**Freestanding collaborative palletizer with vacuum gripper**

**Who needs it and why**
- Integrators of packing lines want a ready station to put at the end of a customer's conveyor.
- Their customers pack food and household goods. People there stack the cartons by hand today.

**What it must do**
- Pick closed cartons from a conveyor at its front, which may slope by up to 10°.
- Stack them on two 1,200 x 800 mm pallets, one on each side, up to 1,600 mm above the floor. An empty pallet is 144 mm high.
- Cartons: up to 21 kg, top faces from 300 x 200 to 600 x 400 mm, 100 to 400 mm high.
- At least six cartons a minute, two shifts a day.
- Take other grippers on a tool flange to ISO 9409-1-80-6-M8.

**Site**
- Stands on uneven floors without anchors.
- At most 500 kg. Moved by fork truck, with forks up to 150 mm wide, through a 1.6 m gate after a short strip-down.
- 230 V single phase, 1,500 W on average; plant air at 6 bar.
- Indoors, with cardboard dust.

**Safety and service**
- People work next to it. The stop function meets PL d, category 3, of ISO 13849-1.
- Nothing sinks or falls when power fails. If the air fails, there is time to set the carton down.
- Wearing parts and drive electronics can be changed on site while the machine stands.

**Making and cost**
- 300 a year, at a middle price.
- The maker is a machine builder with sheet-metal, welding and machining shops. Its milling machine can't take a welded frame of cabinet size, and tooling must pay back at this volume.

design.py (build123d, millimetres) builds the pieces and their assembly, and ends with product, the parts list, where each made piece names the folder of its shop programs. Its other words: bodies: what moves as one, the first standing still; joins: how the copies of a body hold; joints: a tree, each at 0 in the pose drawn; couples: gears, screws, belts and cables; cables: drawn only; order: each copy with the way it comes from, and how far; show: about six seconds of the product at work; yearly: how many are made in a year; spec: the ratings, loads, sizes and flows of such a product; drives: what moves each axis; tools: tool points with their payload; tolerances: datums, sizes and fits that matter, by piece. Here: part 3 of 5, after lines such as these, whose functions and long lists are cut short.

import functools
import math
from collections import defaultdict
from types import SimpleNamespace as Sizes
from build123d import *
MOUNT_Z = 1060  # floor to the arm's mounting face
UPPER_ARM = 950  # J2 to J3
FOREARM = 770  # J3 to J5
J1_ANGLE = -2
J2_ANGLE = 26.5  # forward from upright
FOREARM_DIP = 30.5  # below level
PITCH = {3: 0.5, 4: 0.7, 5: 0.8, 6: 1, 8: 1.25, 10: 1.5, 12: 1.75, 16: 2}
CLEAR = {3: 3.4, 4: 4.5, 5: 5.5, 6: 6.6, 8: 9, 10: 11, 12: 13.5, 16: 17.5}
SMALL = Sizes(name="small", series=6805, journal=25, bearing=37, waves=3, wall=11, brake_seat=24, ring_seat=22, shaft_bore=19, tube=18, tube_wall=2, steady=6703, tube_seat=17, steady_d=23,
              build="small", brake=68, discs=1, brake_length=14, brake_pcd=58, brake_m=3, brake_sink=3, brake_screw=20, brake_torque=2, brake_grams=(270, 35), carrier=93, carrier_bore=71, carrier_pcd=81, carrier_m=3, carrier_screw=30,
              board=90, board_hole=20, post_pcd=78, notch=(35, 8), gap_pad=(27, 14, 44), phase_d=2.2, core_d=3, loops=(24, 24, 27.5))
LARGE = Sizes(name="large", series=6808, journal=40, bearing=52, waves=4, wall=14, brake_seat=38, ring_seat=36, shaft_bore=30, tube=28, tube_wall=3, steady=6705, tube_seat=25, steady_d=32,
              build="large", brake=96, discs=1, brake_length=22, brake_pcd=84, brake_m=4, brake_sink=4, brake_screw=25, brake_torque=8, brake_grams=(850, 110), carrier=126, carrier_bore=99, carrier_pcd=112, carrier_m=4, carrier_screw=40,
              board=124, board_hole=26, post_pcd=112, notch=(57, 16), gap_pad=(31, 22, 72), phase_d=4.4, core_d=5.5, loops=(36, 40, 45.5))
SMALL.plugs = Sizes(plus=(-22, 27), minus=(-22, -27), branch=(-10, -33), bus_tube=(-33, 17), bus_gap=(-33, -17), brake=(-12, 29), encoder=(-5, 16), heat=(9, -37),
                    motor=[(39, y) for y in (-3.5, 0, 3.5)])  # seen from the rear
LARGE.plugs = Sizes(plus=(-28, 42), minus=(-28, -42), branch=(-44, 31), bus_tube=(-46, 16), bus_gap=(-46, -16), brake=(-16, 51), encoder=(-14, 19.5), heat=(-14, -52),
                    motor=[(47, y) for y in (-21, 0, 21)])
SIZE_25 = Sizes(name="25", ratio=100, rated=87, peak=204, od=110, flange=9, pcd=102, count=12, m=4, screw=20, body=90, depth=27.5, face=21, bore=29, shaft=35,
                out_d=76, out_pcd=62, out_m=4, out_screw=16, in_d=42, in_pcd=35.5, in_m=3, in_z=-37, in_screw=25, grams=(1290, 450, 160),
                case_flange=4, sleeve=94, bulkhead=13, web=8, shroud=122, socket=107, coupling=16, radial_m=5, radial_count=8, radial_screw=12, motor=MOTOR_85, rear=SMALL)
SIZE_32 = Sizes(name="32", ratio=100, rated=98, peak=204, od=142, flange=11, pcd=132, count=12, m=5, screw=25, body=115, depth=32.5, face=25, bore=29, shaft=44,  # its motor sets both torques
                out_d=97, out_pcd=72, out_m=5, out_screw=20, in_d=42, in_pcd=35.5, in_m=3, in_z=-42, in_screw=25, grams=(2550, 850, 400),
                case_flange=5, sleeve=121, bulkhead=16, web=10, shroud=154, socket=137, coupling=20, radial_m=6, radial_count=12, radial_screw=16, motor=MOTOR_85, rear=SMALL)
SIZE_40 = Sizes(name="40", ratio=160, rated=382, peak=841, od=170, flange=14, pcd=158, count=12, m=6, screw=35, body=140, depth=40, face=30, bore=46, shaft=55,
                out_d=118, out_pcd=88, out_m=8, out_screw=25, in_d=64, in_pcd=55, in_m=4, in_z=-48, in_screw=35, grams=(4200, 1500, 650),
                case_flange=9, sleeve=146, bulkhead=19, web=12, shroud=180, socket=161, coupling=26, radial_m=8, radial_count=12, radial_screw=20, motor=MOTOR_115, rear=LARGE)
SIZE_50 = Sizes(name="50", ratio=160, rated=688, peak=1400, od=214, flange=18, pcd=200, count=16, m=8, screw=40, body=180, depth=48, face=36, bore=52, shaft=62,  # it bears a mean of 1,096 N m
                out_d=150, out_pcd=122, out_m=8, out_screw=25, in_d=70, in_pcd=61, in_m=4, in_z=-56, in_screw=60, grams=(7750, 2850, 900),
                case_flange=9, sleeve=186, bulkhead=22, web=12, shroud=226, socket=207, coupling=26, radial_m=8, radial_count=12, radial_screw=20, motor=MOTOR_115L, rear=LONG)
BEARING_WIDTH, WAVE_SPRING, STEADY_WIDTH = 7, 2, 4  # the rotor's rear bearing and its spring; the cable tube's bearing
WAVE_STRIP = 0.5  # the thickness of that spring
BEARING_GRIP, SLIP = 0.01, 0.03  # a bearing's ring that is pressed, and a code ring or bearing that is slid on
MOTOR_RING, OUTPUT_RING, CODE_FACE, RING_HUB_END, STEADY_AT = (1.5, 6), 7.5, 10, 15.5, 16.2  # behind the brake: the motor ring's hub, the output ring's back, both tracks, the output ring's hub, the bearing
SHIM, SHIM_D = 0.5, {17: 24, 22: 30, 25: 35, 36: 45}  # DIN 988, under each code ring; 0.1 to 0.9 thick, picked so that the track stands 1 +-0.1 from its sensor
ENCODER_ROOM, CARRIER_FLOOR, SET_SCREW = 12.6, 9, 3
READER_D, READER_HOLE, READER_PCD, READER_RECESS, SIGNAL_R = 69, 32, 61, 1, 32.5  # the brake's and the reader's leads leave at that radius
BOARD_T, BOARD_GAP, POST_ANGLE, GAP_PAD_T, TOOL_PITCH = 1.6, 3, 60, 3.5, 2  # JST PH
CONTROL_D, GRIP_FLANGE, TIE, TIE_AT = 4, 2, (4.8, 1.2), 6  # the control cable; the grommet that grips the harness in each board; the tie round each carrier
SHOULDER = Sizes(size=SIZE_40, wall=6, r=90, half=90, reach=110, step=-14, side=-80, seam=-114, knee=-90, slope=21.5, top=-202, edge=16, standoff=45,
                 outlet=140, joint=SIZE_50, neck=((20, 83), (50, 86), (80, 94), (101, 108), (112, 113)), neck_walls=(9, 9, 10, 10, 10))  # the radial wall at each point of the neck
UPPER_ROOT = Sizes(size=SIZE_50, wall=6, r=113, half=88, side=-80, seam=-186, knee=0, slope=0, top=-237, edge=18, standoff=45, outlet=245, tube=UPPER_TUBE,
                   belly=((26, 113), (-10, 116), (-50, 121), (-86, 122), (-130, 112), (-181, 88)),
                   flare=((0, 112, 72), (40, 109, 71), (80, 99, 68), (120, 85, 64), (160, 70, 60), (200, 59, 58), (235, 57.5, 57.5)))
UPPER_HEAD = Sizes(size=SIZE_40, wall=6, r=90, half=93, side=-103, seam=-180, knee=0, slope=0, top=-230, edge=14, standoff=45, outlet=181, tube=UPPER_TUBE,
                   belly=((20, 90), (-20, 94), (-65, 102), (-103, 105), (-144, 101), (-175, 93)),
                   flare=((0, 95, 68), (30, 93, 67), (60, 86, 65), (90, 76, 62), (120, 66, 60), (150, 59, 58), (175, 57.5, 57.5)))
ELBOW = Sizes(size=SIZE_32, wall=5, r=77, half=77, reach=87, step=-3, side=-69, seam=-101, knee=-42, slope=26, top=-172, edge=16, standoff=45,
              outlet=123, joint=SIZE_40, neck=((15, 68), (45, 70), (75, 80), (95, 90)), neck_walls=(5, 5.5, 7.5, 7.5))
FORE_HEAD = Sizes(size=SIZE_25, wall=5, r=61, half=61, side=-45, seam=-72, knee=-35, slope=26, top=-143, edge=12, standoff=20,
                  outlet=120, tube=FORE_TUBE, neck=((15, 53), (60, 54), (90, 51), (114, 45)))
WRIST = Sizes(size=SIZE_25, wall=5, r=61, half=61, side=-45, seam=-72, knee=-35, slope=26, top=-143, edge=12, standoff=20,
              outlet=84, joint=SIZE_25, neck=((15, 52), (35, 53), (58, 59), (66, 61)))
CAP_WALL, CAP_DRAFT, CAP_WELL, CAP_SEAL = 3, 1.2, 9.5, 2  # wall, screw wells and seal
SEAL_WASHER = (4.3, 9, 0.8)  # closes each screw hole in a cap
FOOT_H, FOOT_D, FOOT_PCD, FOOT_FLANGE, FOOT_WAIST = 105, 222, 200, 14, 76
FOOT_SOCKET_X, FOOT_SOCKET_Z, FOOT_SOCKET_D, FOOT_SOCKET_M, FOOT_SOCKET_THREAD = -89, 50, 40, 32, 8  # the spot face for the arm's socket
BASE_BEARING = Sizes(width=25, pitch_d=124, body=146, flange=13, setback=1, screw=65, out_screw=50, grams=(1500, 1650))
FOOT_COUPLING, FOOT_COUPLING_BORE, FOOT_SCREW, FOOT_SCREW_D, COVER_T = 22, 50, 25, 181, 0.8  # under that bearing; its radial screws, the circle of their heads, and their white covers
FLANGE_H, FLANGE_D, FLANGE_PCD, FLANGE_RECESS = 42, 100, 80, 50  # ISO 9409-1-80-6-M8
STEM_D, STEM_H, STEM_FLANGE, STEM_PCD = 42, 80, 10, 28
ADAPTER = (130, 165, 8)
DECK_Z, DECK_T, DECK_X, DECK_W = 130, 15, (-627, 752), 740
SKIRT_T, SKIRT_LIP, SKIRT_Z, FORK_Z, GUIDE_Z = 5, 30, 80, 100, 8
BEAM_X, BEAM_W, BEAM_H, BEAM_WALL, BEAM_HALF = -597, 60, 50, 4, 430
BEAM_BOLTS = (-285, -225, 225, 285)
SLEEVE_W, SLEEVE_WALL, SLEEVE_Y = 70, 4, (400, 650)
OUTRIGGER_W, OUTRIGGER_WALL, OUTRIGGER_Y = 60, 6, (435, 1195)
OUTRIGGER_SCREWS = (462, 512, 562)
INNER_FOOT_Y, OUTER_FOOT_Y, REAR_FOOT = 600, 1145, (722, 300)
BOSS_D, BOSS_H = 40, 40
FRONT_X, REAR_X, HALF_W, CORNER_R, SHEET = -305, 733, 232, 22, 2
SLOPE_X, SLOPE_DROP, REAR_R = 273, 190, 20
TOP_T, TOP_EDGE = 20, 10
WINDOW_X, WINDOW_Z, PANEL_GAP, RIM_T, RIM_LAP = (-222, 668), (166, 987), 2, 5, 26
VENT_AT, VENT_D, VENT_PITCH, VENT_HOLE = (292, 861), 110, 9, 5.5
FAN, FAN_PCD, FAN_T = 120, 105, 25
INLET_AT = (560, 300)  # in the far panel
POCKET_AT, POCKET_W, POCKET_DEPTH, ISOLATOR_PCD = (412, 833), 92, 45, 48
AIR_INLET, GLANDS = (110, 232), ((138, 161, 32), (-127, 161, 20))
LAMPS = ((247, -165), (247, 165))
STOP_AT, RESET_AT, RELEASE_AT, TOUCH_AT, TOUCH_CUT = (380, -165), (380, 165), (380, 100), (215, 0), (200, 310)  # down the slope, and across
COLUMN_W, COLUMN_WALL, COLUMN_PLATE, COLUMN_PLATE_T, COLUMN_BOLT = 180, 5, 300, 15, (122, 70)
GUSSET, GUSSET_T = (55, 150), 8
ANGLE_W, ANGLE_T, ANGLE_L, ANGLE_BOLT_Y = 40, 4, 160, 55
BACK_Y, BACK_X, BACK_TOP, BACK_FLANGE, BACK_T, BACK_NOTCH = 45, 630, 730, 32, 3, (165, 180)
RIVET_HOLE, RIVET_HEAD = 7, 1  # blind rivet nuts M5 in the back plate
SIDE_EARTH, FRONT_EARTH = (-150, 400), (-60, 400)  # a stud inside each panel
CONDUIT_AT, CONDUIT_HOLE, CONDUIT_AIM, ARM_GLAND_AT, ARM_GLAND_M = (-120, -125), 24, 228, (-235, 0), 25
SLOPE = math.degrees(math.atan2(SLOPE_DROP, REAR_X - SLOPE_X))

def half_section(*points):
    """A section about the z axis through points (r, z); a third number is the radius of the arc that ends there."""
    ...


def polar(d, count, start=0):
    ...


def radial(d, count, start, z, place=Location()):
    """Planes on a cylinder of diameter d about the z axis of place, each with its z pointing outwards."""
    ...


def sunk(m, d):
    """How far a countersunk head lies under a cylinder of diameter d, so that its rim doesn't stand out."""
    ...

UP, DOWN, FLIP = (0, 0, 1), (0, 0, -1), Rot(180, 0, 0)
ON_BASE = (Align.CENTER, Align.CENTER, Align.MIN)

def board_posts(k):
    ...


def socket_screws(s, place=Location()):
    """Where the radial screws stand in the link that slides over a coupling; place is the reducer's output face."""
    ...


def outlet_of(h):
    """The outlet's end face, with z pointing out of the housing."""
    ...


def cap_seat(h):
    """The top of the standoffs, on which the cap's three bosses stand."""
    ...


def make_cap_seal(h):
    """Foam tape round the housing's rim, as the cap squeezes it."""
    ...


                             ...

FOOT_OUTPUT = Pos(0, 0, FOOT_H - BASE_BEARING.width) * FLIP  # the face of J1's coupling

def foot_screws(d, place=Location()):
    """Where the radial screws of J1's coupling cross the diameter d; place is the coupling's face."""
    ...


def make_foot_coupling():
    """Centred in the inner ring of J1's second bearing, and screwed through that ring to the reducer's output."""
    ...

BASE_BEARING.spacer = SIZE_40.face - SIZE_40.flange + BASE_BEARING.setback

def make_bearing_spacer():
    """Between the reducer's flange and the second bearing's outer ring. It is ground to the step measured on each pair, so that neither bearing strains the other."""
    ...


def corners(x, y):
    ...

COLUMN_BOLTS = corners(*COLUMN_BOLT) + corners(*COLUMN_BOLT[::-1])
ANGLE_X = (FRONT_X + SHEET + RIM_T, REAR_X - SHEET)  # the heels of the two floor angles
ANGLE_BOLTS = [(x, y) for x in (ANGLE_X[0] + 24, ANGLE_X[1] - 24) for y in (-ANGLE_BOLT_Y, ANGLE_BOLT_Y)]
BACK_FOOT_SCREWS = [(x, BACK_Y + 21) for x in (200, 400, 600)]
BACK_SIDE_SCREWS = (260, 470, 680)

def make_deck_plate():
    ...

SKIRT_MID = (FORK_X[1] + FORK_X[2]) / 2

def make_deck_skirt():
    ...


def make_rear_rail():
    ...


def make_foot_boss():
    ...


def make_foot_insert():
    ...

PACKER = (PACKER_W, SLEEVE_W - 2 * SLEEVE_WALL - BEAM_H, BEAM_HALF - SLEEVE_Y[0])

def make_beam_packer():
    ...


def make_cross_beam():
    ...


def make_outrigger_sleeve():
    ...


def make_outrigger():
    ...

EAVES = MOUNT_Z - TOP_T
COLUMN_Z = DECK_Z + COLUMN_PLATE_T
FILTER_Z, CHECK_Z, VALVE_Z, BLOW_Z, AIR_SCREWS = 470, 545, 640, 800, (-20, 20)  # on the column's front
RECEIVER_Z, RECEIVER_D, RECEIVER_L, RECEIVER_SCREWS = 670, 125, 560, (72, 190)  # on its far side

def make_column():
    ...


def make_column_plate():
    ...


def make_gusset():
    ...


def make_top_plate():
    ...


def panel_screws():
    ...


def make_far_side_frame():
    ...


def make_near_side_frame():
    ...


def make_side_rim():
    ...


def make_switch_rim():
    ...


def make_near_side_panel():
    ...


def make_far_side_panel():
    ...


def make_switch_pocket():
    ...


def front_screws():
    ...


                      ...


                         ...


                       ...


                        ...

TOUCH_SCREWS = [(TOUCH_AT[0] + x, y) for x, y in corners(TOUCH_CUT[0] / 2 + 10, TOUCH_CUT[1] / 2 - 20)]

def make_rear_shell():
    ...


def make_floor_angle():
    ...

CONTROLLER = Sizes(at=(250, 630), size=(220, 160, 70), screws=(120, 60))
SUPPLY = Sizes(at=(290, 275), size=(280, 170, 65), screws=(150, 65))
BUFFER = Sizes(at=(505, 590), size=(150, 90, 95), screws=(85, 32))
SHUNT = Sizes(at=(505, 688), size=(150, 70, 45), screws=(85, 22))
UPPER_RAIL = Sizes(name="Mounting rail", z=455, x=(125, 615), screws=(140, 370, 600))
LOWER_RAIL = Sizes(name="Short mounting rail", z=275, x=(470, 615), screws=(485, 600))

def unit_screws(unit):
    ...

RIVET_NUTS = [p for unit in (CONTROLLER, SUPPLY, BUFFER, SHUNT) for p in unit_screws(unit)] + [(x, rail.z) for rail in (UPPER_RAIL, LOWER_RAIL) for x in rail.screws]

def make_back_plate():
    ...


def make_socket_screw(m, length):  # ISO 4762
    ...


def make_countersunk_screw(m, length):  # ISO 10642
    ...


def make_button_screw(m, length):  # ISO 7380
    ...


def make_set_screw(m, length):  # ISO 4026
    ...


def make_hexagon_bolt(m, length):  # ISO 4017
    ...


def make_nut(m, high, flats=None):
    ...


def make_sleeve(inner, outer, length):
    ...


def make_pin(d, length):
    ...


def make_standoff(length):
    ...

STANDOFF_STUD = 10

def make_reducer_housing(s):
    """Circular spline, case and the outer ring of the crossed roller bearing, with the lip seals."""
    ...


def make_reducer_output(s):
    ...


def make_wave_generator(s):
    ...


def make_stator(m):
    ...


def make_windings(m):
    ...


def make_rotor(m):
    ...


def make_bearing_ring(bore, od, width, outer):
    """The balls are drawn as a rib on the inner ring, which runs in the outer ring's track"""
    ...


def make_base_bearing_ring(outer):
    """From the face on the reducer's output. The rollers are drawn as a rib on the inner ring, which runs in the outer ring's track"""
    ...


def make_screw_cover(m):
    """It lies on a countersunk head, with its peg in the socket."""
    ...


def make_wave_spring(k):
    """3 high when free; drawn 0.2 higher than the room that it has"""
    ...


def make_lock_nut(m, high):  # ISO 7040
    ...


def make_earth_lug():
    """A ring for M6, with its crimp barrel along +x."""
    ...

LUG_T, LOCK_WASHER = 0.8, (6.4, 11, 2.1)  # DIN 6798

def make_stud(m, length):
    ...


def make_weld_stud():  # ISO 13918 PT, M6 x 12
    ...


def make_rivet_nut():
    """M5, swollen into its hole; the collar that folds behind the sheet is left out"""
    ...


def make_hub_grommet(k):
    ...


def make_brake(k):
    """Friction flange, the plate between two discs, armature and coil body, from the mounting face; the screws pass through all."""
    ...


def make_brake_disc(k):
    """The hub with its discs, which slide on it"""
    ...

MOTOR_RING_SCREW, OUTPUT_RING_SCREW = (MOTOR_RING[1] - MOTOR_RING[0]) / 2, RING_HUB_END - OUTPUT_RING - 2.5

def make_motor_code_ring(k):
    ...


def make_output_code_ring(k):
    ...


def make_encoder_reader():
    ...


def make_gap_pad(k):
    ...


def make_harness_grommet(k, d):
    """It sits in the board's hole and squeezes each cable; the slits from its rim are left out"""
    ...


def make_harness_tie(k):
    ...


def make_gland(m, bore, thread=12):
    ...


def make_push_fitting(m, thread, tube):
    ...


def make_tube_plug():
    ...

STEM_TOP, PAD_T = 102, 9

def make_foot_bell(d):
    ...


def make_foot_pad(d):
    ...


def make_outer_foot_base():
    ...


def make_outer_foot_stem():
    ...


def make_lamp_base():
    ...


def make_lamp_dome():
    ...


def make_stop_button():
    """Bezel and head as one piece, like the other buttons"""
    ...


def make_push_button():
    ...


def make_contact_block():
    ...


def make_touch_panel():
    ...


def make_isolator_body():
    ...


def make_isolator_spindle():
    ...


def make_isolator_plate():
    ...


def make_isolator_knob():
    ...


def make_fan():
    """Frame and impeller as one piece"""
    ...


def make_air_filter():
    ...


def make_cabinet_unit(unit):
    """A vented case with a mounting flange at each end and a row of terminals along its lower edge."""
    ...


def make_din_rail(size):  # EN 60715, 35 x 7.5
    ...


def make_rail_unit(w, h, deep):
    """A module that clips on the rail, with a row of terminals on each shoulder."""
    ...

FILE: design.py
def make_filter_regulator():
    """On its bracket, whose screws lie on the x axis; knob above, bowl below, gauge in front."""
    with BuildPart() as unit:
        with Locations((0, -25, 0)):
            Box(56, 76, 3, align=ON_BASE)
        with Locations((0, -45, 28)):
            Box(50, 36, 50)
            with Locations(Rot(90, 0, 0)):
                Cylinder(20, 105, align=ON_BASE)
                Cylinder(14, 55, align=(Align.CENTER, Align.CENTER, Align.MAX))
            Cylinder(17, 42, align=ON_BASE)
        with Locations(*[(x, 0) for x in AIR_SCREWS]):
            Hole(CLEAR[5] / 2, 3)
    return unit.part


def make_air_valve():
    """On its bracket, whose screws lie on the x axis; the coil above."""
    with BuildPart() as valve:
        Box(56, 20, 3, align=ON_BASE)
        Box(24, 70, 36, align=ON_BASE)
        with Locations((0, 52, 4)):
            Box(22, 34, 46, align=ON_BASE)
        with Locations(*[(x, 0) for x in AIR_SCREWS]):
            Hole(CLEAR[5] / 2, 3)
    return valve.part


def make_check_block():
    """On its bracket, whose screws lie on the x axis; the pressure switch in front."""
    with BuildPart() as block:
        Box(56, 20, 3, align=ON_BASE)
        Box(24, 60, 36, align=ON_BASE)
        Cylinder(11, 75, align=ON_BASE)
        with Locations(*[(x, 0) for x in AIR_SCREWS]):
            Hole(CLEAR[5] / 2, 3)
    return block.part


def make_air_receiver():
    """It lies along y on two feet; its port is in the lower end."""
    r, end = RECEIVER_D / 2, RECEIVER_L / 2
    shell = lambda wall: [(0, wall - end), (r - 30, wall - end), (r - wall, 30 - end, wall - 30), (r - wall, end - 30), (r - 30, end - wall, wall - 30), (0, end - wall)]
    with BuildPart() as vessel:
        revolve(half_section(*shell(0)), Axis.Z)
        revolve(half_section(*shell(2.5)), Axis.Z, mode=Mode.SUBTRACT)
        Cylinder(6, end, align=(Align.CENTER, Align.CENTER, Align.MAX), mode=Mode.SUBTRACT)
    with BuildPart() as receiver:
        add(Pos(0, 0, r + 2) * Rot(-90, 0, 0) * vessel.part)
        with GridLocations(0, 2 * RECEIVER_SCREWS[1], 1, 2):
            Box(2 * RECEIVER_SCREWS[0] + 16, 30, 3, align=ON_BASE)
        with Locations(*corners(*RECEIVER_SCREWS)):
            Hole(CLEAR[5] / 2, 3)
    return receiver.part

# ================================================================ Parts list and placing

PIECES, MAKERS, PLACES, BODIES = {}, {}, defaultdict(list), defaultdict(list, base=[])
JOINS, JOINTS, COUPLES, DRIVES = [], [], [], []
X, Y, Z = Vector(1, 0, 0), Vector(0, 1, 0), Vector(0, 0, 1)
CAST = "aluminium A356"
ALLOY, EXTRUDED, SHAFT_STEEL, STEEL, SHEET_STEEL = "aluminium 6061-T6", "aluminium 6063-T6", "alloy steel 42CrMo4", "mild steel S235", "steel DC01"
WHITE, GREY, BLACK = "#eceef2 paint", "#807e7c paint", "#222326 paint"
BLACK_PLASTIC, GREY_PLASTIC, ZINC = "#141414 plastic", "#b8bab8 plastic", "zinc steel"


def made(name, maker, material, finish):
    MAKERS[name], PIECES[name] = maker, {"folder": maker.__name__[len("make_"):], "material": material, "finish": finish}
    return name


def bought(name, sold_as, maker, *sizes, **more):
    MAKERS[name], PIECES[name] = functools.partial(maker, *sizes), {"bought": sold_as, **more}
    return name


@functools.cache
def piece(name):
    return MAKERS[name]()


def put(name, body, *places):
    """Sets copies of a piece on a body, and gives their names."""
    copies = [f"{name}-{len(PLACES[name]) + k + 1}" for k in range(len(places))]
    PLACES[name] += places
    BODIES[body] += copies
    return copies


def join(how, these, *those):
    JOINS.extend([a, b, how] for a in these for copies in those for b in copies)


def numbers(v, digits=3):
    return [round(c, digits) + 0.0 for c in v]


def point(place, x=0.0, y=0.0, z=0.0):
    return (place * Pos(x, y, z)).position


def heading(place, x=0, y=0, z=1):
    return point(place, x, y, z) - place.position


def frame(origin, z, x):
    return Plane(origin, x_dir=x, z_dir=z).location


def at(place, points, z=0.0, turn=Location()):
    return [place * Pos(x, y, z) * turn for x, y in points]


def step(copies, way=None, travel=0):
    return {"put": copies, "from": numbers(way, 6), "travel": travel} if way else {"put": copies}


def group(name, steps, way, travel):
    return [{"group": name, "steps": steps}, step(["@" + name], way, travel)]


def thread(male, d, pitch, start, end, xy=(0, 0)):
    return {"male": male, "d": d, "pitch": pitch, "from": numbers((*xy, start)), "to": numbers((*xy, end))}


def tapped_at(m, points, start, end):
    return [thread(False, m, PITCH[m], start, end, xy) for xy in points]


SCREWS = {"Socket screw": ("ISO4762", make_socket_screw), "Countersunk screw": ("ISO10642", make_countersunk_screw),
          "Button screw": ("ISO7380", make_button_screw), "Hexagon bolt": ("ISO4017", make_hexagon_bolt), "Set screw": ("ISO4026", make_set_screw)}


def fitted(name, body, places, travel):
    """Puts copies that each come in along their own z axis, and gives one step for each direction."""
    ways = defaultdict(list)
    for copy, place in zip(put(name, body, *places), places):
        ways[tuple(numbers(heading(place), 6))].append(copy)
    return [step(copies, way, travel) for way, copies in ways.items()]


def screws(kind, m, length, body, places, **more):
    standard, maker = SCREWS[kind]
    return fitted(bought(f"{kind} M{m}x{length}", f"{standard} M{m}x{length}", maker, m, length, **more), body, places, length + 2)


def locked(kind, m, length, body, places):
    """Screws that shake or turn with the arm are set with thread lock."""
    standard, maker = SCREWS[kind]
    return fitted(bought(f"{kind} M{m}x{length}, thread lock", f"{standard} M{m}x{length}", maker, m, length), body, places, length + 2)


def brought(steps, *moves):
    """The same steps, for copies that first travel through an opening: moves lead on outwards from where they start."""
    return [{"put": s["put"], "path": [numbers(Vector(*s["from"]) * s["travel"]), *map(numbers, moves)]} for s in steps]


def washers(m, places):
    return fitted(bought(f"Washer M{m}", f"ISO7089 M{m}", make_sleeve, *WASHER[m]), "base", places, 20)


def bolts(m, length, places):
    return washers(m, places) + screws("Hexagon bolt", m, length, "base", [p * Pos(0, 0, WASHER[m][2]) for p in places])


def nuts(places):
    return fitted(bought("Nut M4", "ISO4032 M4", make_nut, 4, 3.2), "base", places, 15)


def ring_nuts(m, flats, places):
    name = bought(f"Back nut M{m}", f"back nut M{m}x1.5", make_nut, m, 5, flats, material="brass", finish="nickel", threads=[thread(False, m, 1.5, 0, 5)])
    return fitted(name, "base", places, 15)


def standoff(length):
    return bought(f"Standoff M4x{length}", f"hexagon standoff M4 x {length}, male and female", make_standoff, length, material="steel", finish=ZINC,
                  threads=[thread(True, 4, PITCH[4], 0, -STANDOFF_STUD), thread(False, 4, PITCH[4], length, length - 10)])


WASHER = {8: (8.4, 16, 1.6), 10: (10.5, 20, 2), 12: (13, 24, 2.5)}  # ISO 7089
DOWEL = bought("Dowel 8x16", "ISO2338 8x16", make_pin, 8, 16)


# ================================================================ The base

def levelling_foot(x, y, under, d):
    """A bell with an orange pad, or a black one if no diameter is given; its lock nut lies against the face at height under."""
    place, stem = Pos(x, y), [thread(True, 16, PITCH[16], 37 if d else 49, STEM_TOP)]
    if d:
        unit = f"levelling foot M16 with {d} mm pad"
        copies = (put(bought(f"Foot bell {d}", unit, make_foot_bell, d, material="steel", finish="chrome", threads=stem), "base", place)
                  + put(bought(f"Foot pad {d}", unit, make_foot_pad, d, material="TPU", finish="#e8962e plastic"), "base", place))
    else:
        unit = "levelling foot M16 with 76 mm rubber base"
        copies = (put(bought("Outer foot stem", unit, make_outer_foot_stem, material="steel", finish=ZINC, threads=stem), "base", place)
                  + put(bought("Outer foot base", unit, make_outer_foot_base, material="rubber NBR", finish="#2a2b2e rubber"), "base", place))
    nut = put(bought("Lock nut M16", "ISO4035 M16", make_nut, 16, 8), "base", Pos(x, y, under - 8))
    return group(f"foot {len(PLACES['Lock nut M16'])}", [step(copies), step(nut, Z, 70)], -Z, 70)


def build_base():
    under, beam_z = DECK_Z - DECK_T, DECK_Z - DECK_T - BEAM_H
    deck = put(made("Deck plate", make_deck_plate, STEEL, BLACK), "base", Pos(0, 0, under))
    skirts = put(made("Deck skirt", make_deck_skirt, STEEL, BLACK), "base", *[frame((SKIRT_MID, -k * DECK_W / 2, under), Y * k, X * k) for k in (1, -1)])
    rail = put(made("Rear rail", make_rear_rail, STEEL, BLACK), "base", frame((DECK_X[1] - SKIRT_T / 2, -DECK_W / 2, (under + SKIRT_Z) / 2), Y, X))
    bosses = put(made("Foot boss", make_foot_boss, STEEL, BLACK), "base", *[Pos(REAR_FOOT[0], k * REAR_FOOT[1], under - BOSS_H) for k in (1, -1)])
    join("weld", deck, skirts, rail, bosses)
    steps = [step(deck), step(skirts, -Z, 40), step(rail, -Z, 40), step(bosses, -Z, 60)]

    beam = put(made("Cross beam", make_cross_beam, STEEL, BLACK), "base", frame((BEAM_X, -BEAM_HALF, beam_z + BEAM_H / 2), Y, -X))
    weld_nut = put(bought("Weld nut M16", "ISO4032 M16", make_nut, 16, 14.8), "base", Pos(BEAM_X, 0, beam_z - 14.8))
    centre = (BEAM_X + (SLEEVE_W - BEAM_W) / 2 - SLEEVE_WALL, beam_z + SLEEVE_W / 2 - SLEEVE_WALL)  # the beam and the outrigger lie in the sleeve's lower front corner
    sleeves = put(made("Outrigger sleeve", make_outrigger_sleeve, STEEL, BLACK), "base", *[frame((centre[0], k * SLEEVE_Y[0], centre[1]), Y * k, -X * k) for k in (1, -1)])
    bolt_places = [(BEAM_X, y) for y in BEAM_BOLTS]
    crush_tubes = put(bought("Crush tube", "spacer 11.5 x 17 x 46", make_sleeve, 11.5, 17, BEAM_H - BEAM_WALL, material="steel", finish=BLACK), "base", *at(Location(), bolt_places, beam_z))
    join("weld", beam, weld_nut, sleeves, crush_tubes)
    parts = [step(beam), step(weld_nut + crush_tubes, -Z, 50)]
    for k, sleeve in zip((1, -1), sleeves):
        packer = put(made("Beam packer", make_beam_packer, STEEL, BLACK), "base", frame((BEAM_X, k * SLEEVE_Y[0], under + PACKER[1] / 2), Y * k, -X * k))
        join("weld", packer, beam, [sleeve])
        parts += [step([sleeve], Y * k, 50), step(packer, -Y * k, 40)]
    steps += group("beam", parts, -Z, 80)
    steps += bolts(10, 90, at(Location(), bolt_places, DECK_Z)) + washers(10, at(Location(), bolt_places, beam_z, FLIP))
    steps += fitted(bought("Lock nut M10", "ISO7040 M10", make_lock_nut, 10, 8.4), "base", at(Location(), bolt_places, beam_z - WASHER[10][2], FLIP), 20)

    for k in (1, -1):
        place = frame((BEAM_X, k * OUTRIGGER_Y[0], beam_z + OUTRIGGER_W / 2), Y * k, -X * k)
        outrigger = put(made("Outrigger", make_outrigger, STEEL, BLACK), "base", place)
        plug = put(bought("Tube plug", "ribbed plug for 60 x 60 tube", make_tube_plug, material="LDPE", finish="#222326 plastic"), "base", place * Pos(0, 0, OUTRIGGER_Y[1] - OUTRIGGER_Y[0]))
        inserts = put(made("Foot insert", make_foot_insert, STEEL, BLACK), "base", *[Pos(BEAM_X, k * y, beam_z) for y in (INNER_FOOT_Y, OUTER_FOOT_Y)])
        join("weld", outrigger, inserts)
        join("press", plug, outrigger)
        steps += group(f"outrigger {len(PLACES['Outrigger'])}", [step(outrigger), step(inserts, -Z, 30), step(plug, Y * k, 25)], Y * k, SLEEVE_Y[1] - OUTRIGGER_Y[0] + 10)
        steps += screws("Button screw", 6, 10, "base", [frame((centre[0] - SLEEVE_W / 2, k * y, centre[1]), -X, Y) for y in OUTRIGGER_SCREWS], finish="blackened steel")
        steps += levelling_foot(BEAM_X, k * INNER_FOOT_Y, beam_z - SLEEVE_WALL, 70) + levelling_foot(BEAM_X, k * OUTER_FOOT_Y, beam_z, None)
        steps += levelling_foot(REAR_FOOT[0], k * REAR_FOOT[1], under - BOSS_H, 110)
    return steps + levelling_foot(BEAM_X, 0, beam_z - 14.8, 110)


# ================================================================ The cabinet

def side(y):
    """A sheet that stands along the cabinet; its z runs from y towards the near side."""
    return frame((0, y, 0), -Y, X)


def front(x):
    return frame((x, 0, 0), X, Y)


DESK = Pos(SLOPE_X, 0, MOUNT_Z) * Rot(0, SLOPE, 0)
POCKET = side(SHEET + POCKET_DEPTH - HALF_W) * Pos(*POCKET_AT)
FAN_PLACE = side(SHEET - HALF_W) * Pos(*VENT_AT) * FLIP
COLUMN_FRONT = frame((-COLUMN_W / 2, 0, 0), -X, -Y)
RECEIVER = frame((0, COLUMN_W / 2, RECEIVER_Z), Y, -X)
EARTH_LUGS = []
UPPER_RAIL.units = (("Mains terminals", "terminal blocks 230 V 32 A, with earth terminals", 44, 70, 45, 120),
                    ("Circuit breaker", "circuit breaker C16, 2-pole, 230 V", 36, 85, 72, 240),
                    ("Control supply", "converter 48 V to 24 V 5 A 120 W", 40, 125, 115, 600),
                    ("First contactor", "DC contactor 48 V 63 A with mirror contact, coil 24 V", 45, 90, 95, 520),
                    ("Second contactor", "DC contactor 48 V 63 A with mirror contact, coil 24 V", 45, 90, 95, 520),
                    ("Arm terminals", "terminal blocks 48 V with a 63 A fuse, a 2 A fuse, a 1 A fuse and an earth terminal", 44, 70, 45, 120),
                    ("Safety relay", "two-channel safety relay PL d 24 V, with delayed outputs", 23, 100, 115, 220),
                    ("IO module", "digital I/O module 24 V, 32 inputs and 32 outputs", 110, 100, 66, 350),
                    ("Control terminals", "fused terminal blocks 24 V", 44, 70, 45, 120))
LOWER_RAIL.units = (("Precharge resistor", "PTC precharge resistor 10 ohm, 100 J, in a rail case", 23, 80, 60, 70),
                    ("Bypass contactor", "DC contactor 48 V 63 A with mirror contact, coil 24 V with 0.3 s on-delay", 45, 90, 95, 560),
                    ("Rail monitor", "undervoltage relay 48 V, fed by what it measures, on at 44 V, off at 38 V in 20 ms, two contacts 60 V 2 A", 23, 90, 100, 130))
TERMINALS = {}  # the middle of each unit's upper and lower row


def earth_stud(host, place):
    """A welded stud, masked against the powder: a washer round its flange, a lug whose barrel points along x, a lock washer and a nut."""
    name = bought("Earth stud", "weld stud M6 x 12, ISO 13918 PT, steel 4.8, copper plated", make_weld_stud, material=STEEL, finish="copper", threads=[thread(True, 6, PITCH[6], 2, 12)])
    steps, lug = fitted(name, "base", [place], 20) + washers(8, [place]), place * Pos(0, 0, WASHER[8][2])
    join("weld", steps[0]["put"], host)
    EARTH_LUGS.append(lug)
    steps += fitted(bought("Earth lug", "crimp ring lug M6 for the earth wire", make_earth_lug, material="copper", finish="nickel"), "base", [lug], 20)
    steps += fitted(bought("Earth lock washer", "serrated lock washer DIN 6798 M6", make_sleeve, *LOCK_WASHER, material="steel", finish=ZINC), "base", [lug * Pos(0, 0, LUG_T)], 20)
    return steps + fitted(bought("Nut M6", "ISO4032 M6", make_nut, 6, 5.2), "base", [lug * Pos(0, 0, LUG_T + LOCK_WASHER[2])], 20)


def build_frame():
    foot = put(made("Column plate", make_column_plate, STEEL, GREY), "base", Pos(0, 0, DECK_Z))
    column = put(made("Column", make_column, STEEL, GREY), "base", Pos(0, 0, COLUMN_Z))
    gussets = put(made("Gusset", make_gusset, STEEL, GREY), "base", *[Rot(0, 0, 90 * k) * frame((COLUMN_W / 2, GUSSET_T / 2, COLUMN_Z), -Y, X) for k in range(4)])
    top = put(made("Top plate", make_top_plate, STEEL, GREY), "base", Pos(0, 0, EAVES))
    near = put(made("Near side frame", make_near_side_frame, SHEET_STEEL, GREY), "base", side(-HALF_W))
    far = put(made("Far side frame", make_far_side_frame, SHEET_STEEL, GREY), "base", side(HALF_W))
    near_rim = put(made("Switch rim", make_switch_rim, STEEL, GREY), "base", side(SHEET + RIM_T - HALF_W))
    far_rim = put(made("Side rim", make_side_rim, STEEL, GREY), "base", side(HALF_W - SHEET))
    pocket = put(made("Switch pocket", make_switch_pocket, SHEET_STEEL, GREY), "base", POCKET)
    rim = put(made("Front rim", make_front_rim, STEEL, GREY), "base", front(FRONT_X + SHEET))
    header = put(made("Front header", make_front_header, SHEET_STEEL, GREY), "base", front(FRONT_X))
    sill = put(made("Front sill", make_front_sill, SHEET_STEEL, GREY), "base", front(FRONT_X))
    shell = put(made("Rear shell", make_rear_shell, SHEET_STEEL, GREY), "base", DESK * FLIP)
    angles = put(made("Floor angle", make_floor_angle, STEEL, GREY), "base", *[frame((x, k * ANGLE_L / 2, DECK_Z), -Y * k, X * k) for x, k in zip(ANGLE_X, (1, -1))])
    join("weld", column, foot, top, gussets)  # the arm's seat on the top plate is faced flat after welding; the shop's mill doesn't take the frame
    join("weld", foot, gussets)
    join("weld", near + far, top, shell, header, sill)
    join("weld", near_rim, near, pocket)
    join("weld", far, far_rim)
    join("weld", rim, top, header, sill, angles[:1])
    join("weld", shell, angles[1:])
    return ([step(foot), step(column, Z, 50), step(gussets, Z, 30), step(top, Z, 50), step(rim, -X, 50), step(header + sill, -X, 50)]
            + group("near side", [step(near), step(near_rim, Y, 30), step(pocket, Y, 20)], -Y, 60) + group("far side", [step(far), step(far_rim, -Y, 30)], Y, 60)
            + [step(shell, X, 500), step(angles, -Z, 60)] + brought(earth_stud(angles[:1], Pos(ANGLE_X[0] + 24, 0, DECK_Z + ANGLE_T)), Z * 120, -X * 200))


def build_rail(size, face):
    rail = put(bought(size.name, f"mounting rail EN 60715 35 x 7.5, {size.x[1] - size.x[0]} long", make_din_rail, size, material="steel", finish=ZINC), "base", face * Pos(sum(size.x) / 2, size.z))
    steps, x = [step(rail, -Y, 20)] + screws("Button screw", 5, 16, "base", at(face, [(x, size.z) for x in size.screws], 1)), size.screws[0]
    for name, sold_as, w, h, deep, grams in size.units:
        place = face * Pos(x + w / 2, size.z)
        unit = put(bought(name, sold_as, make_rail_unit, w, h, deep, material="PA6 V0", finish=GREY_PLASTIC, grams=grams), "base", place)
        join("snap", unit, rail)
        steps.append(step(unit, -Y, 20))
        TERMINALS[name] = [place * Pos(0, k * (h / 2 - 9), deep - 16) for k in (1, -1)]
        x += w + 3
    return steps


def build_back_plate():
    back = put(made("Back plate", make_back_plate, "galvanised steel DX51D", ZINC), "base", frame((0, BACK_Y, 0), Y, X))
    nut = bought("Rivet nut M5", "blind rivet nut M5, flat head, sheet 0.5-3, steel", make_rivet_nut, material="steel", finish=ZINC, threads=[thread(False, 5, PITCH[5], -6.5, -12)])
    rivet_nuts = put(nut, "base", *at(side(BACK_Y), RIVET_NUTS))
    join("crimp", rivet_nuts, back)
    face, steps = side(BACK_Y - RIVET_HEAD), [step(back), step(rivet_nuts, -Y, 20)]
    for name, sold_as, unit, grams in (("Controller", "robot controller 24 V 40 W with CAN FD, Ethernet and safety I/O", CONTROLLER, 1900),
                                       ("Drive supply", "power supply 230 V to 48 V 62 A 3000 W, with its own fan and a DC-OK contact", SUPPLY, 4000),
                                       ("Buffered supply", "power supply 230 V to 48 V 5 A 240 W, with a buffer battery, its charger and terminals for a battery switch", BUFFER, 2600),
                                       ("Brake chopper", "shunt regulator 52 V 52 A with 200 W resistor of 1 ohm, for pulses of 1.5 kJ", SHUNT, 900)):
        place = face * Pos(*unit.at)
        steps += fitted(bought(name, sold_as, make_cabinet_unit, unit, material="aluminium", finish="aluminium", grams=grams), "base", [place], 30)
        steps += screws("Button screw", 5, 16, "base", at(face, unit_screws(unit), 2))
        TERMINALS[name] = 2 * [place * Pos(0, 10 - unit.size[1] / 2, unit.size[2] + 10)]
    return steps + build_rail(UPPER_RAIL, face) + build_rail(LOWER_RAIL, face)


def build_side_panel(name, maker, place, inward, vent, unit):
    """A panel with its earth stud and four pressed-in studs, and the fan or filter on them."""
    panel = put(made(name, maker, SHEET_STEEL, GREY), "base", place)
    seat = frame((vent[0], -inward.Y * (HALF_W - SHEET), vent[1]), inward, X)
    holes = corners(FAN_PCD / 2, FAN_PCD / 2)
    studs = put(bought("Stud M4x35", "STUD M4x35", make_stud, 4, 35), "base", *at(seat, holes, -SHEET))
    join("press", panel, studs)  # the studs go in before the powder coat, which hides their heads
    earth = earth_stud(panel, frame((SIDE_EARTH[0], seat.position.Y, SIDE_EARTH[1]), inward, -Z))
    return panel, [step(studs, -inward, 40)] + earth + fitted(unit, "base", [seat], 40) + nuts(at(seat, holes, FAN_T))


def build_isolator():
    unit, holes = "main switch 230 V 25 A, 3-pole, DC-21 at 48 V, with detent", corners(ISOLATOR_PCD / 2, ISOLATOR_PCD / 2)
    body = put(bought("Isolator body", unit, make_isolator_body, material="PA6 V0", finish=GREY_PLASTIC, grams=180, threads=tapped_at(4, holes, 0, -11)), "base", POCKET)
    spindle = put(bought("Isolator spindle", unit, make_isolator_spindle, material="steel", finish=ZINC), "isolator knob", POCKET)
    face = put(bought("Isolator plate", "yellow front plate of the main switch", make_isolator_plate, material="PA6", finish="#e8c020 plastic"), "base", POCKET * Pos(0, 0, SHEET))
    knob = put(bought("Isolator knob", "red lockable handle of the main switch", make_isolator_knob, material="PA6", finish="#d0301e plastic"), "isolator knob", POCKET * Pos(0, 0, SHEET + 5.5))
    join("press", knob, spindle)  # pushed onto the square and held by a screw of its own, which is left out
    JOINTS.append({"name": "isolator", "type": "hinge", "on": "base", "moves": "isolator knob", "at": numbers(POCKET.position), "axis": [0, 1, 0], "range": [0, 90], "holds_by": spindle + body})
    return [step(body + spindle, Y, 30), step(face, -Y, 60)] + screws("Button screw", 4, 16, "base", at(POCKET, holes, SHEET + 5)) + [step(knob, -Y, 50)]


def gland(m, bore, place, length=12):
    name = bought(f"Cable gland M{m}", f"cable gland M{m}x1.5", make_gland, m, bore, length, material="PA6", finish=BLACK_PLASTIC, threads=[thread(True, m, 1.5, 0, -length)])
    return fitted(name, "base", [place], length + 5)


def push_fitting(name, standard, body, places, size, pitch, length, tube):
    fitting = bought(name, f"push-in fitting {standard} for {tube} mm tube", make_push_fitting, size, length, tube, material="brass", finish="nickel", threads=[thread(True, size, pitch, 0, -length)])
    return fitted(fitting, body, places, length + 5)


def build_desk():
    panel = bought("Touch panel", "touch panel 13.3 inch 24 V 15 W", make_touch_panel, material="aluminium", finish=BLACK_PLASTIC, grams=2000)
    steps = fitted(panel, "base", [DESK * Pos(*TOUCH_AT)], 50) + screws("Button screw", 4, 16, "base", at(DESK, TOUCH_SCREWS, 6)) + nuts(at(DESK, TOUCH_SCREWS, -SHEET, FLIP))
    for name, sold_as, maker, colour, place in (("Stop button", "emergency stop button 22 mm, latching", make_stop_button, "#d0301e plastic", STOP_AT),
                                                ("Reset button", "push button 22 mm", make_push_button, "#1f5fb0 plastic", RESET_AT),
                                                ("Release button", "push button 22 mm", make_push_button, "#2a2b2e plastic", RELEASE_AT)):
        steps += fitted(bought(name, sold_as, maker, material="PA6", finish=colour, threads=[thread(True, 22, 1, 0, -14)]), "base", [DESK * Pos(*place)], 20)
    block = bought("Contact block", "two-channel contact block 60 V 2 A, with fixing ring", make_contact_block, material="PA6 V0", finish=GREY_PLASTIC, grams=40, threads=[thread(False, 22, 1, 0, 13)])
    for place in (STOP_AT, RESET_AT, RELEASE_AT):
        steps += brought(fitted(block, "base", at(DESK, [place], -SHEET, FLIP), 20), -heading(DESK) * 150, Y * math.copysign(300, place[1]))
    for place in at(Location(), LAMPS, MOUNT_Z):
        unit = "signal lamp 24 V 1 W, M20"
        steps.append(step(put(bought("Lamp base", unit, make_lamp_base, material="PC", finish="#2a2b2e plastic", threads=[thread(True, 20, 1.5, 0, -TOP_T - 4)]), "base", place)
                          + put(bought("Lamp dome", unit, make_lamp_dome, material="PC", finish="#f2f2f0 plastic"), "base", place), Z, 30))
    return steps


def build_cabinet():
    floor = Location()
    steps = group("cabinet frame", build_frame(), Z, 100)
    for k in (1, -1):
        steps += brought(bolts(12, 30, at(floor, [p for p in COLUMN_BOLTS if k * p[1] > 0], COLUMN_Z)), Z * 120, Y * 400 * k)
    steps += brought(bolts(10, 20, at(floor, ANGLE_BOLTS[:2], DECK_Z + ANGLE_T)), Z * 120, -X * 200)
    steps += brought(bolts(10, 20, at(floor, ANGLE_BOLTS[2:], DECK_Z + ANGLE_T)), Z * 120, -X * 200, -Y * 500)
    steps += [{"group": "back plate", "steps": build_back_plate()}, {"put": ["@back plate"], "path": [[0, 0, 70], [0, 350, 0]]}]
    steps += screws("Socket screw", 6, 12, "base", at(floor, BACK_FOOT_SCREWS, DECK_Z + BACK_T))
    steps += screws("Socket screw", 5, 10, "base", [frame((COLUMN_W / 2 + BACK_T, BACK_Y + 21, z), X, Y) for z in BACK_SIDE_SCREWS])
    for name, sold_as, maker, z, grams in (("Filter regulator", "air filter regulator G3/8, 5 micron, 8 bar, with lockable shut-off valve", make_filter_regulator, FILTER_Z, 550),
                                           ("Check block", "branching block G3/8 with non-return valve, drain and pressure switch 24 V", make_check_block, CHECK_Z, 280),
                                           ("Air valve", "solenoid valve 3/2 G3/8 24 V 3 W, bistable", make_air_valve, VALVE_Z, 260),
                                           ("Blow-off valve", "solenoid valve 2/2 G1/4 24 V 3 W, normally closed", make_air_valve, BLOW_Z, 260)):
        steps += fitted(bought(name, sold_as, maker, material="aluminium", finish="aluminium", grams=grams), "base", [COLUMN_FRONT * Pos(0, z)], 30)
        steps += screws("Socket screw", 5, 10, "base", at(COLUMN_FRONT, [(x, z) for x in AIR_SCREWS], 3))
    steps += fitted(bought("Air receiver", "air receiver 6 L, 11 bar, with feet", make_air_receiver, material="aluminium", finish="aluminium", grams=1700), "base", [RECEIVER], 150)
    steps += screws("Socket screw", 5, 10, "base", at(RECEIVER, corners(*RECEIVER_SCREWS), 3))
    steps += build_desk() + build_isolator()
    for y, z, m in GLANDS:  # the larger one has a seal with two holes, drawn as one bore
        steps += gland(m, 0.6 * m + 1, front(FRONT_X) * Pos(y, z) * FLIP) + brought(ring_nuts(m, m + 4, [front(FRONT_X + SHEET + RIM_T) * Pos(y, z)]), Z * 120, -X * 200)
    steps += brought(gland(ARM_GLAND_M, 0.6 * ARM_GLAND_M + 1, Pos(*ARM_GLAND_AT, EAVES) * FLIP), -Z * 120, -X * 200)  # from below, so that the cable has room for its bend

    inlet = front(FRONT_X) * Pos(*AIR_INLET)
    panel = put(made("Front panel", make_front_panel, SHEET_STEEL, GREY), "base", front(FRONT_X))
    earth = earth_stud(panel, frame((FRONT_X + SHEET, *FRONT_EARTH), X, -Z))
    steps += group("front panel", [step(panel)] + earth + push_fitting("Air inlet", "M20, bulkhead,", "base", [inlet * FLIP], 20, 1.5, 14, 12) + ring_nuts(20, 24, [inlet * Pos(0, 0, SHEET)]), -X, 40)
    steps += screws("Button screw", 4, 8, "base", at(front(FRONT_X), front_screws(), 0, FLIP))
    fan = bought("Fan", "fan 120 mm 24 V 4 W, with plug", make_fan, material="PBT-GF30", finish=BLACK_PLASTIC, grams=160)
    mat = bought("Air filter", "filter cassette for a 120 mm vent", make_air_filter, material="ABS", finish=BLACK_PLASTIC, grams=70)
    panel, near = build_side_panel("Near side panel", make_near_side_panel, side(SHEET - HALF_W), Y, VENT_AT, fan)
    steps += group("near panel", [step(panel)] + near, -Y, 60) + screws("Button screw", 5, 8, "base", at(side(-HALF_W), panel_screws()))
    panel, far = build_side_panel("Far side panel", make_far_side_panel, side(HALF_W), -Y, INLET_AT, mat)
    return steps + group("far panel", [step(panel)] + far, Y, 60) + screws("Button screw", 5, 8, "base", at(side(HALF_W), panel_screws(), 0, FLIP))


# ================================================================ The arm

TURRET = Rot(0, 0, J1_ANGLE)
UPPER = Vector(-math.sin(math.radians(J2_ANGLE)), 0, math.cos(math.radians(J2_ANGLE)))
FORE = Vector(-math.cos(math.radians(FOREARM_DIP)), 0, -math.sin(math.radians(FOREARM_DIP)))
J1_SEAT = Z * (MOUNT_Z + FOOT_H + SIZE_40.face)
J2_CENTRE = J1_SEAT - Z * SHOULDER.side
J3_CENTRE = J2_CENTRE + UPPER * UPPER_ARM
J5_CENTRE = J3_CENTRE + FORE * FOREARM
J6_CENTRE = J5_CENTRE + Y * (SIZE_25.face + WRIST.outlet - FORE_HEAD.side)
J3_ANGLE = 90 + FOREARM_DIP - J2_ANGLE
J5_ANGLE = 90 - FOREARM_DIP


def axis(name, h, seat, z, x, link, other, travel, pose, speed):
    """An axis: its housing and where that stands, the housing's link and the link on the reducer's output."""
    return Sizes(name=name, h=h, s=h.size, place=TURRET * frame(seat, z, x), link=link, other=other, rotor=f"{name} rotor", range=[-travel - pose, travel - pose], speed=speed)


J1 = axis("J1", SHOULDER, J1_SEAT, -Z, Y, "shoulder", "base", 180, J1_ANGLE, 120)
J2 = axis("J2", UPPER_ROOT, J2_CENTRE + Y * (SHOULDER.outlet + SIZE_50.face), -Y, UPPER, "upper arm", "shoulder", 170, J2_ANGLE, 120)
J3 = axis("J3", UPPER_HEAD, J3_CENTRE + Y * (ELBOW.outlet + SIZE_40.face), -Y, -UPPER, "upper arm", "elbow", 160, J3_ANGLE, 120)
J4 = axis("J4", ELBOW, J3_CENTRE - FORE * ELBOW.side, FORE, Y, "elbow", "forearm", 180, 0, 180)
J5 = axis("J5", FORE_HEAD, J5_CENTRE - Y * FORE_HEAD.side, Y, -FORE, "forearm", "wrist", 170, J5_ANGLE, 180)
J6 = axis("J6", WRIST, J6_CENTRE + Z * WRIST.side, -Z, -Y, "wrist", "tool", 360, J1_ANGLE, 180)
AXES = (J1, J2, J3, J4, J5, J6)

# The output faces, clocked to the links that they carry
J1.output = Pos(0, 0, MOUNT_Z + FOOT_H) * FLIP
J2.output = J1.place * outlet_of(SHOULDER) * FLIP
J3.output = J4.place * outlet_of(ELBOW) * FLIP
J4.output = J4.place * Pos(0, 0, SIZE_32.face)
J5.output = J6.place * outlet_of(WRIST) * FLIP
J6.output = frame(point(J6.place, z=SIZE_25.face), -Z, X)
FLANGE_FACE = Pos(point(J6.output, z=FLANGE_H))
GRIPPER = FLANGE_FACE * Pos(0, 0, -STEM_H - ADAPTER[2])
FOOT_SOCKET = frame((FOOT_SOCKET_X, 0, MOUNT_Z + FOOT_SOCKET_Z), -X, Y)

for j, way, parent, child in ((J1, Z, "base", "shoulder"), (J2, -Y, "shoulder", "upper arm"), (J3, -Y, "upper arm", "elbow"),
                              (J4, FORE, "elbow", "forearm"), (J5, -Y, "forearm", "wrist"), (J6, -Z, "wrist", "tool")):
    j.board = j.place * Pos(0, 0, j.s.board_z) * FLIP
    hinge = {"type": "hinge", "at": numbers(j.place.position), "axis": numbers(heading(TURRET, *way), 6)}
    JOINTS += [{"name": j.name, "on": parent, "moves": child, "range": j.range, **hinge}, {"name": j.rotor, "on": j.link, "moves": j.rotor, **hinge}]
    j.ratio = j.s.ratio if j.link == child else -j.s.ratio
    j.tube_core = (LARGE if j in (J1, J2) else SMALL).core_d


def shop_piece(name, size, material, finish):
    return made(f"{name} {size}", globals()[f"make_{name.lower().replace(' ', '_')}_{size}"], material, finish)


def bearing(series, bore, od, width, sold_as, bodies, place):
    """Both rings, each on its own body."""
    return [put(bought(f"Bearing {series} {name} ring", sold_as or f"ball bearing {series}-2RS, {bore} x {od} x {width}", make_bearing_ring, bore, od, width, name == "outer", material="steel", finish="steel"), body, place)
            for name, body in zip(("inner", "outer"), bodies)]


def clamped_ring(name, sold_as, maker, k, bore, screw_z, body, place):
    """A code ring, pushed against its shim and shoulder and held by a set screw, so that it comes off for a change of the brake."""
    tapped_hole = {"male": False, "d": SET_SCREW, "pitch": PITCH[SET_SCREW], "from": [bore / 2, 0, screw_z], "to": [bore / 2 + SET_SCREW, 0, screw_z]}
    shim = bought(f"Shim {bore}x{SHIM_D[bore]}", f"shim ring DIN 988 {bore} x {SHIM_D[bore]}, thickness as measured", make_sleeve, bore + 0.1, SHIM_D[bore], SHIM, material="steel", finish="steel")
    code = bought(f"{name} {k.name}", f"{sold_as}, bore {bore}, with hub", maker, k, material="steel", finish="blackened steel", threads=[tapped_hole])
    screw = locked("Set screw", SET_SCREW, SET_SCREW, body, [place * radial(bore - SLIP + 2 * SET_SCREW, 1, 0, screw_z)[0].location])
    return fitted(shim, body, [place * Pos(0, 0, -SHIM)], 20) + fitted(code, body, [place], 20) + [{**screw[0], "travel": 20}]


def build_cartridge(j):
    """Reducer, motor, brake, both encoders and the drive, built up from the reducer towards the rear."""
    s, m, k = j.s, j.s.motor, j.s.rear
    ahead, behind = heading(j.place), -heading(j.place)
    level = lambda z: j.place * Pos(0, 0, z)
    output = j.output * Pos(0, 0, -s.face)

    unit, steel = f"strain wave reducer size {s.name}, ratio {s.ratio}, hollow, sealed, with crossed roller output bearing", {"material": "steel", "finish": "steel"}
    ring_gear = put(bought(f"Reducer housing {s.name}", unit, make_reducer_housing, s, grams=s.grams[0], **steel), j.link, j.place)
    flexspline = put(bought(f"Reducer output {s.name}", unit, make_reducer_output, s, grams=s.grams[1], **steel,
                            threads=tapped_at(s.out_m, polar(s.out_pcd, 12, 15), s.face, s.face + s.web - s.out_screw - 2)), j.other, output)
    wave = put(bought(f"Wave generator {s.name}", unit, make_wave_generator, s, grams=s.grams[2], **steel,
                      threads=tapped_at(s.in_m, polar(s.in_pcd, 6, 30), s.in_z, s.rotor_z + s.in_screw + 1)), j.rotor, j.place)
    steps = [step(ring_gear + flexspline + wave)]

    shaft = put(shop_piece("Rotor shaft", m.name, SHAFT_STEEL, "steel"), j.rotor, level(s.in_z))
    motor = f"frameless servo motor {m.name}, 48 V, {m.torque} N m, {m.rpm} rpm"
    rotor = put(bought(f"Rotor {m.name}", f"rotor of {motor}", make_rotor, m, material="steel", finish="nickel", grams=m.grams[2]), j.rotor, level(s.stack_z))
    inner, outer = bearing(k.series, k.journal, k.bearing, BEARING_WIDTH, k is SMALL and f"BEARING {k.series}", (j.rotor, j.link), level(s.wall_z - BEARING_WIDTH))
    join("glue", rotor, shaft)
    join("press", inner, shaft)
    steps += group(f"{j.name} shaft", [step(shaft), step(rotor, behind, m.stack + 60)], behind, 20)
    steps += locked("Socket screw", s.in_m, s.in_screw, j.rotor, at(j.place, polar(s.in_pcd, 6, 30), s.rotor_z, FLIP)) + [step(inner + outer, behind, 50)]

    case = put(shop_piece("Motor case", s.name, ALLOY, "aluminium"), j.link, j.place)
    spring = put(bought(f"Wave spring {k.bearing}", f"wave spring washer for a {k.bearing} mm bearing, strip {WAVE_STRIP} mm, {k.waves} waves, 3 mm free height, 57 N at {WAVE_SPRING} mm", make_wave_spring, k, material="spring steel", finish="blackened steel", flexible=True),
                 j.link, level(s.wall_z - BEARING_WIDTH - WAVE_SPRING))
    stator = put(bought(f"Stator {m.name}", f"stator of {motor}", make_stator, m, material="steel", finish="blackened steel", grams=m.grams[0]), j.link, level(s.stack_z))
    windings = put(bought(f"Windings {m.name}", f"stator of {motor}", make_windings, m, material="copper", finish="copper", grams=m.grams[1]), j.link, level(s.stack_z))
    join("glue", stator, case)
    steps += group(f"{j.name} case", [step(case), step(spring, ahead, -s.case_z), step(stator + windings, ahead, -s.case_z)], behind, 10 - s.brake_z)

    unit = f"spring-applied holding brake {k.brake} mm, 48 V, {k.brake_torque} N m" + ", with two discs" * (k.discs == 2)
    brake = put(bought(f"Brake {k.build}", unit, make_brake, k, material="steel", finish=ZINC, grams=k.brake_grams[0]), j.link, level(s.case_z) * FLIP)
    disc = put(bought(f"Brake disc {k.build}", unit, make_brake_disc, k, grams=k.brake_grams[1], **steel), j.rotor, level(s.case_z) * FLIP)
    steps += [step(brake + disc, behind, k.brake_length + 10)]
    steps += locked("Socket screw", k.brake_m, k.brake_screw, j.link, at(j.place, polar(k.brake_pcd, 3, 60), s.brake_z + k.brake_sink, FLIP))
    steps += clamped_ring("Motor code ring", "magnetic code ring 54 mm", make_motor_code_ring, k, k.ring_seat, MOTOR_RING_SCREW, j.rotor, level(s.brake_z - MOTOR_RING[0]) * FLIP)

    hub = put(shop_piece("Tube hub", s.name, ALLOY, "aluminium"), j.other, j.output)
    tube = put(shop_piece("Cable tube", s.name, ALLOY, "aluminium"), j.other, j.output)
    grommet = put(bought(f"Hub grommet {k.name}", f"sleeve grommet for a {k.tube - 2 * k.tube_wall:g} mm hole", make_hub_grommet, k, material="rubber EPDM", finish="black rubber"), j.other, j.output)
    join("glue", hub, tube, flexspline, grommet)
    steps += group(f"{j.name} tube", [step(hub), step(tube, behind, 20), step(grommet, ahead, 20)], ahead, math.ceil(s.face - s.carrier_z) + 5)
    steps += clamped_ring("Output code ring", "absolute magnetic code ring 41 mm", make_output_code_ring, k, k.tube_seat, OUTPUT_RING_SCREW, j.other, output * Pos(0, 0, s.brake_z - OUTPUT_RING) * FLIP)

    j.carrier = put(shop_piece("Board carrier", k.build, ALLOY, "aluminium"), j.link, level(s.case_z))
    inner, outer = bearing(k.steady, k.tube_seat, k.steady_d, STEADY_WIDTH, None, (j.other, j.link), level(s.brake_z - STEADY_AT - STEADY_WIDTH))
    reader = put(bought("Encoder reader", "dual magnetic encoder reader 3.3 V, 20 bit absolute and 17 bit", make_encoder_reader, material="FR4", finish="green plastic", grams=12), j.link, level(s.floor_z - READER_RECESS))
    join("press", outer, j.carrier)
    inside = [step(j.carrier), step(inner + outer, ahead, 50), step(reader, ahead, 45)] + locked("Socket screw", 3, 6, j.link, at(j.place, polar(READER_PCD, 2, 30), s.floor_z - READER_RECESS + BOARD_T))
    steps += group(f"{j.name} carrier", inside, behind, 50)
    steps += locked("Socket screw", k.carrier_m, k.carrier_screw, j.link, at(j.place, polar(k.carrier_pcd, 3), s.case_z - k.carrier_screw + 2 * k.carrier_m, FLIP))

    pad = put(bought(f"Gap pad {k.name}", f"self-adhesive thermal gap pad {GAP_PAD_T} mm, 5 W/mK", make_gap_pad, k, material="silicone", finish="#8fa8c8 plastic"), j.link, j.board * Pos(k.gap_pad[0], 0, -BOARD_GAP))
    spacers = put(bought("Board spacer", "spacer 4.3 x 7 x 3", make_sleeve, 4.3, 7, BOARD_GAP, material="brass", finish="nickel"), j.link, *at(j.board, board_posts(k), -BOARD_GAP))
    j.drive = put(shop_piece("Drive board", k.name, "FR4", "green plastic"), j.link, j.board)
    join("glue", pad, j.carrier)
    steps += [step(pad + spacers, behind, 10), step(j.drive, behind, 10)] + fitted(standoff(j.h.standoff), j.link, at(j.board, board_posts(k), BOARD_T), 15)

    COUPLES.append({"follows": j.rotor, "drive": j.name, "ratio": j.ratio, "between": wave + flexspline, "unit": True})
    DRIVES.append({"joint": j.name, "by": stator + rotor, "rated": s.rated, "peak": s.peak, "speed": j.speed, "brake": True})
    return steps


def build_housing(j, name, maker):
    """The housing, with its cartridge slid in."""
    j.housing = put(made(name, maker, CAST, WHITE), j.link, j.place)
    return [step(j.housing)] + group(f"{j.name} cartridge", build_cartridge(j), heading(j.place), j.s.face - cap_seat(j.h) + 5)


def build_joint(j, name, maker, output_piece, output_place):
    """The housing with its cartridge, and the piece on the reducer's output."""
    s = j.s
    steps = build_housing(j, name, maker) + locked("Socket screw", s.m, s.screw, j.link, at(j.place, polar(s.pcd, s.count), s.flange))
    j.carried = put(output_piece, j.other, output_place)
    return steps + [step(j.carried, heading(j.place), 20)] + locked("Socket screw", s.out_m, s.out_screw, j.other, at(j.output, polar(s.out_pcd, 12, 15), s.web))


def build_shoulder():
    """J1, with its second bearing: the cable tube's hub centres the inner ring, and the outer ring is screwed down where it then lies, by the cartridge's own screws."""
    s, b, down = J1.s, BASE_BEARING, heading(J1.place)
    steps, face, coupling_face = build_housing(J1, "Shoulder housing", make_shoulder_housing), J1.place * Pos(0, 0, s.face), Pos(0, 0, MOUNT_Z) * FOOT_OUTPUT
    steps += fitted(made("Bearing spacer", make_bearing_spacer, STEEL, "steel"), J1.link, [J1.place * Pos(0, 0, s.flange)], 30)
    unit = f"crossed roller bearing {s.hub} x {s.od} x {b.width}, sealed and preloaded, both rings drilled to suit a size {s.name} reducer"
    rings = [put(bought(f"Base bearing {name} ring", unit, make_base_bearing_ring, name == "outer", material="steel", finish="steel", grams=grams), body, place)[0]
             for name, grams, body, place in zip(("inner", "outer"), b.grams, (J1.other, J1.link), (J1.output, face))]
    steps += [step(rings, down, 20)] + locked("Socket screw", s.m, b.screw, J1.link, at(face, polar(s.pcd, s.count), b.setback + b.flange))
    steps += fitted(made("Foot coupling", make_foot_coupling, "aluminium 7075-T6", "aluminium"), J1.other, [coupling_face], 20)
    return steps + locked("Socket screw", s.out_m, b.out_screw, J1.other, at(coupling_face, polar(s.out_pcd, 12, 15), s.web))


def lock_foot():
    """The radial screws through the foot, each under a white cover."""
    m, heads = J1.s.radial_m, [p.location for p in foot_screws(FOOT_SCREW_D, Pos(0, 0, MOUNT_Z) * FOOT_OUTPUT)]
    fastening = locked("Countersunk screw", m, FOOT_SCREW, "base", heads)
    covers = fitted(bought(f"Screw cover M{m}", f"cover cap for a countersunk socket screw M{m}", make_screw_cover, m, material="LDPE", finish="#eceef2 plastic"), "base", heads, 10)
    for cover, screw in zip(covers, fastening):
        join("press", cover["put"], screw["put"])
    return fastening + covers


def build_coupled_joint(j, name, maker):
    return build_joint(j, name, maker, shop_piece("Coupling flange", j.s.name, "aluminium 7075-T6", "aluminium"), j.output)


def lock_coupling(j):
    """The radial screws through the socket of the link that the joint carries, and the band that covers them."""
    s = j.s
    heads = [p.location * Pos(0, 0, -sunk(s.radial_m, s.shroud)) for p in socket_screws(s, j.output)]
    band = put(shop_piece("Joint band", s.name, "silicone", "#e4e6ea plastic"), j.other, j.output)
    return locked("Countersunk screw", s.radial_m, s.radial_screw, j.other, heads) + [{"put": band, "in_place": "opened"}]  # a closed ring: it waits on the neck and is rolled over the screws


def hold_harness(j):
    """A grommet grips the harness where it leaves the cable tube, and a tie where it passes the carrier: it twists between these, and no plug or lug takes a pull."""
    k, d = j.s.rear, j.tube_core
    grommet = put(bought(f"Harness grommet {k.board_hole}x{d:g}", f"split grommet for a {k.board_hole} mm hole, for two cables of {d:g} mm and one of {CONTROL_D} mm", make_harness_grommet, k, d,
                         material="rubber EPDM", finish="black rubber"), j.link, j.board)
    tie = put(bought(f"Harness tie {k.name}", f"heat-stabilised cable tie {TIE[0]} mm", make_harness_tie, k, material="PA6", finish=BLACK_PLASTIC, flexible=True), j.link, j.place * Pos(0, 0, j.s.carrier_z + TIE_AT))
    join("press", grommet, j.drive)
    join("tie", tie, j.carrier)
    return [step(grommet, -heading(j.place), 10), {"put": tie, "in_place": "tied"}]


def tube_screws(t, body, place, z):
    return locked("Countersunk screw", t.m, t.screw, body, [place * p.location * Pos(0, 0, -sunk(t.m, t.d)) for p in radial(t.d, t.count, 0, z)])


def close_housing(j, name, maker):
    h, behind = j.h, -heading(j.place)
    seal = put(bought(f"{name} seal", "self-adhesive EPDM foam tape 3 x 3", make_cap_seal, WRIST if h is FORE_HEAD else h, material="foam", finish="black rubber"), j.link, j.place)
    join("glue", seal, j.housing)
    steps = hold_harness(j) + [step(seal, behind, h.seam - h.top), step(put(made(name, maker, "ABS", BLACK_PLASTIC), j.link, j.place), behind, h.seam - h.top + 10)]
    return steps + fitted(bought("Sealing washer M4", "NYLON M4", make_sleeve, *SEAL_WASHER), j.link, cap_screw_places(j, 0), 20)


def cap_screw_places(j, washer=SEAL_WASHER[2]):
    return at(j.place, board_posts(j.s.rear), cap_seat(j.h) - CAP_WALL - washer, FLIP)
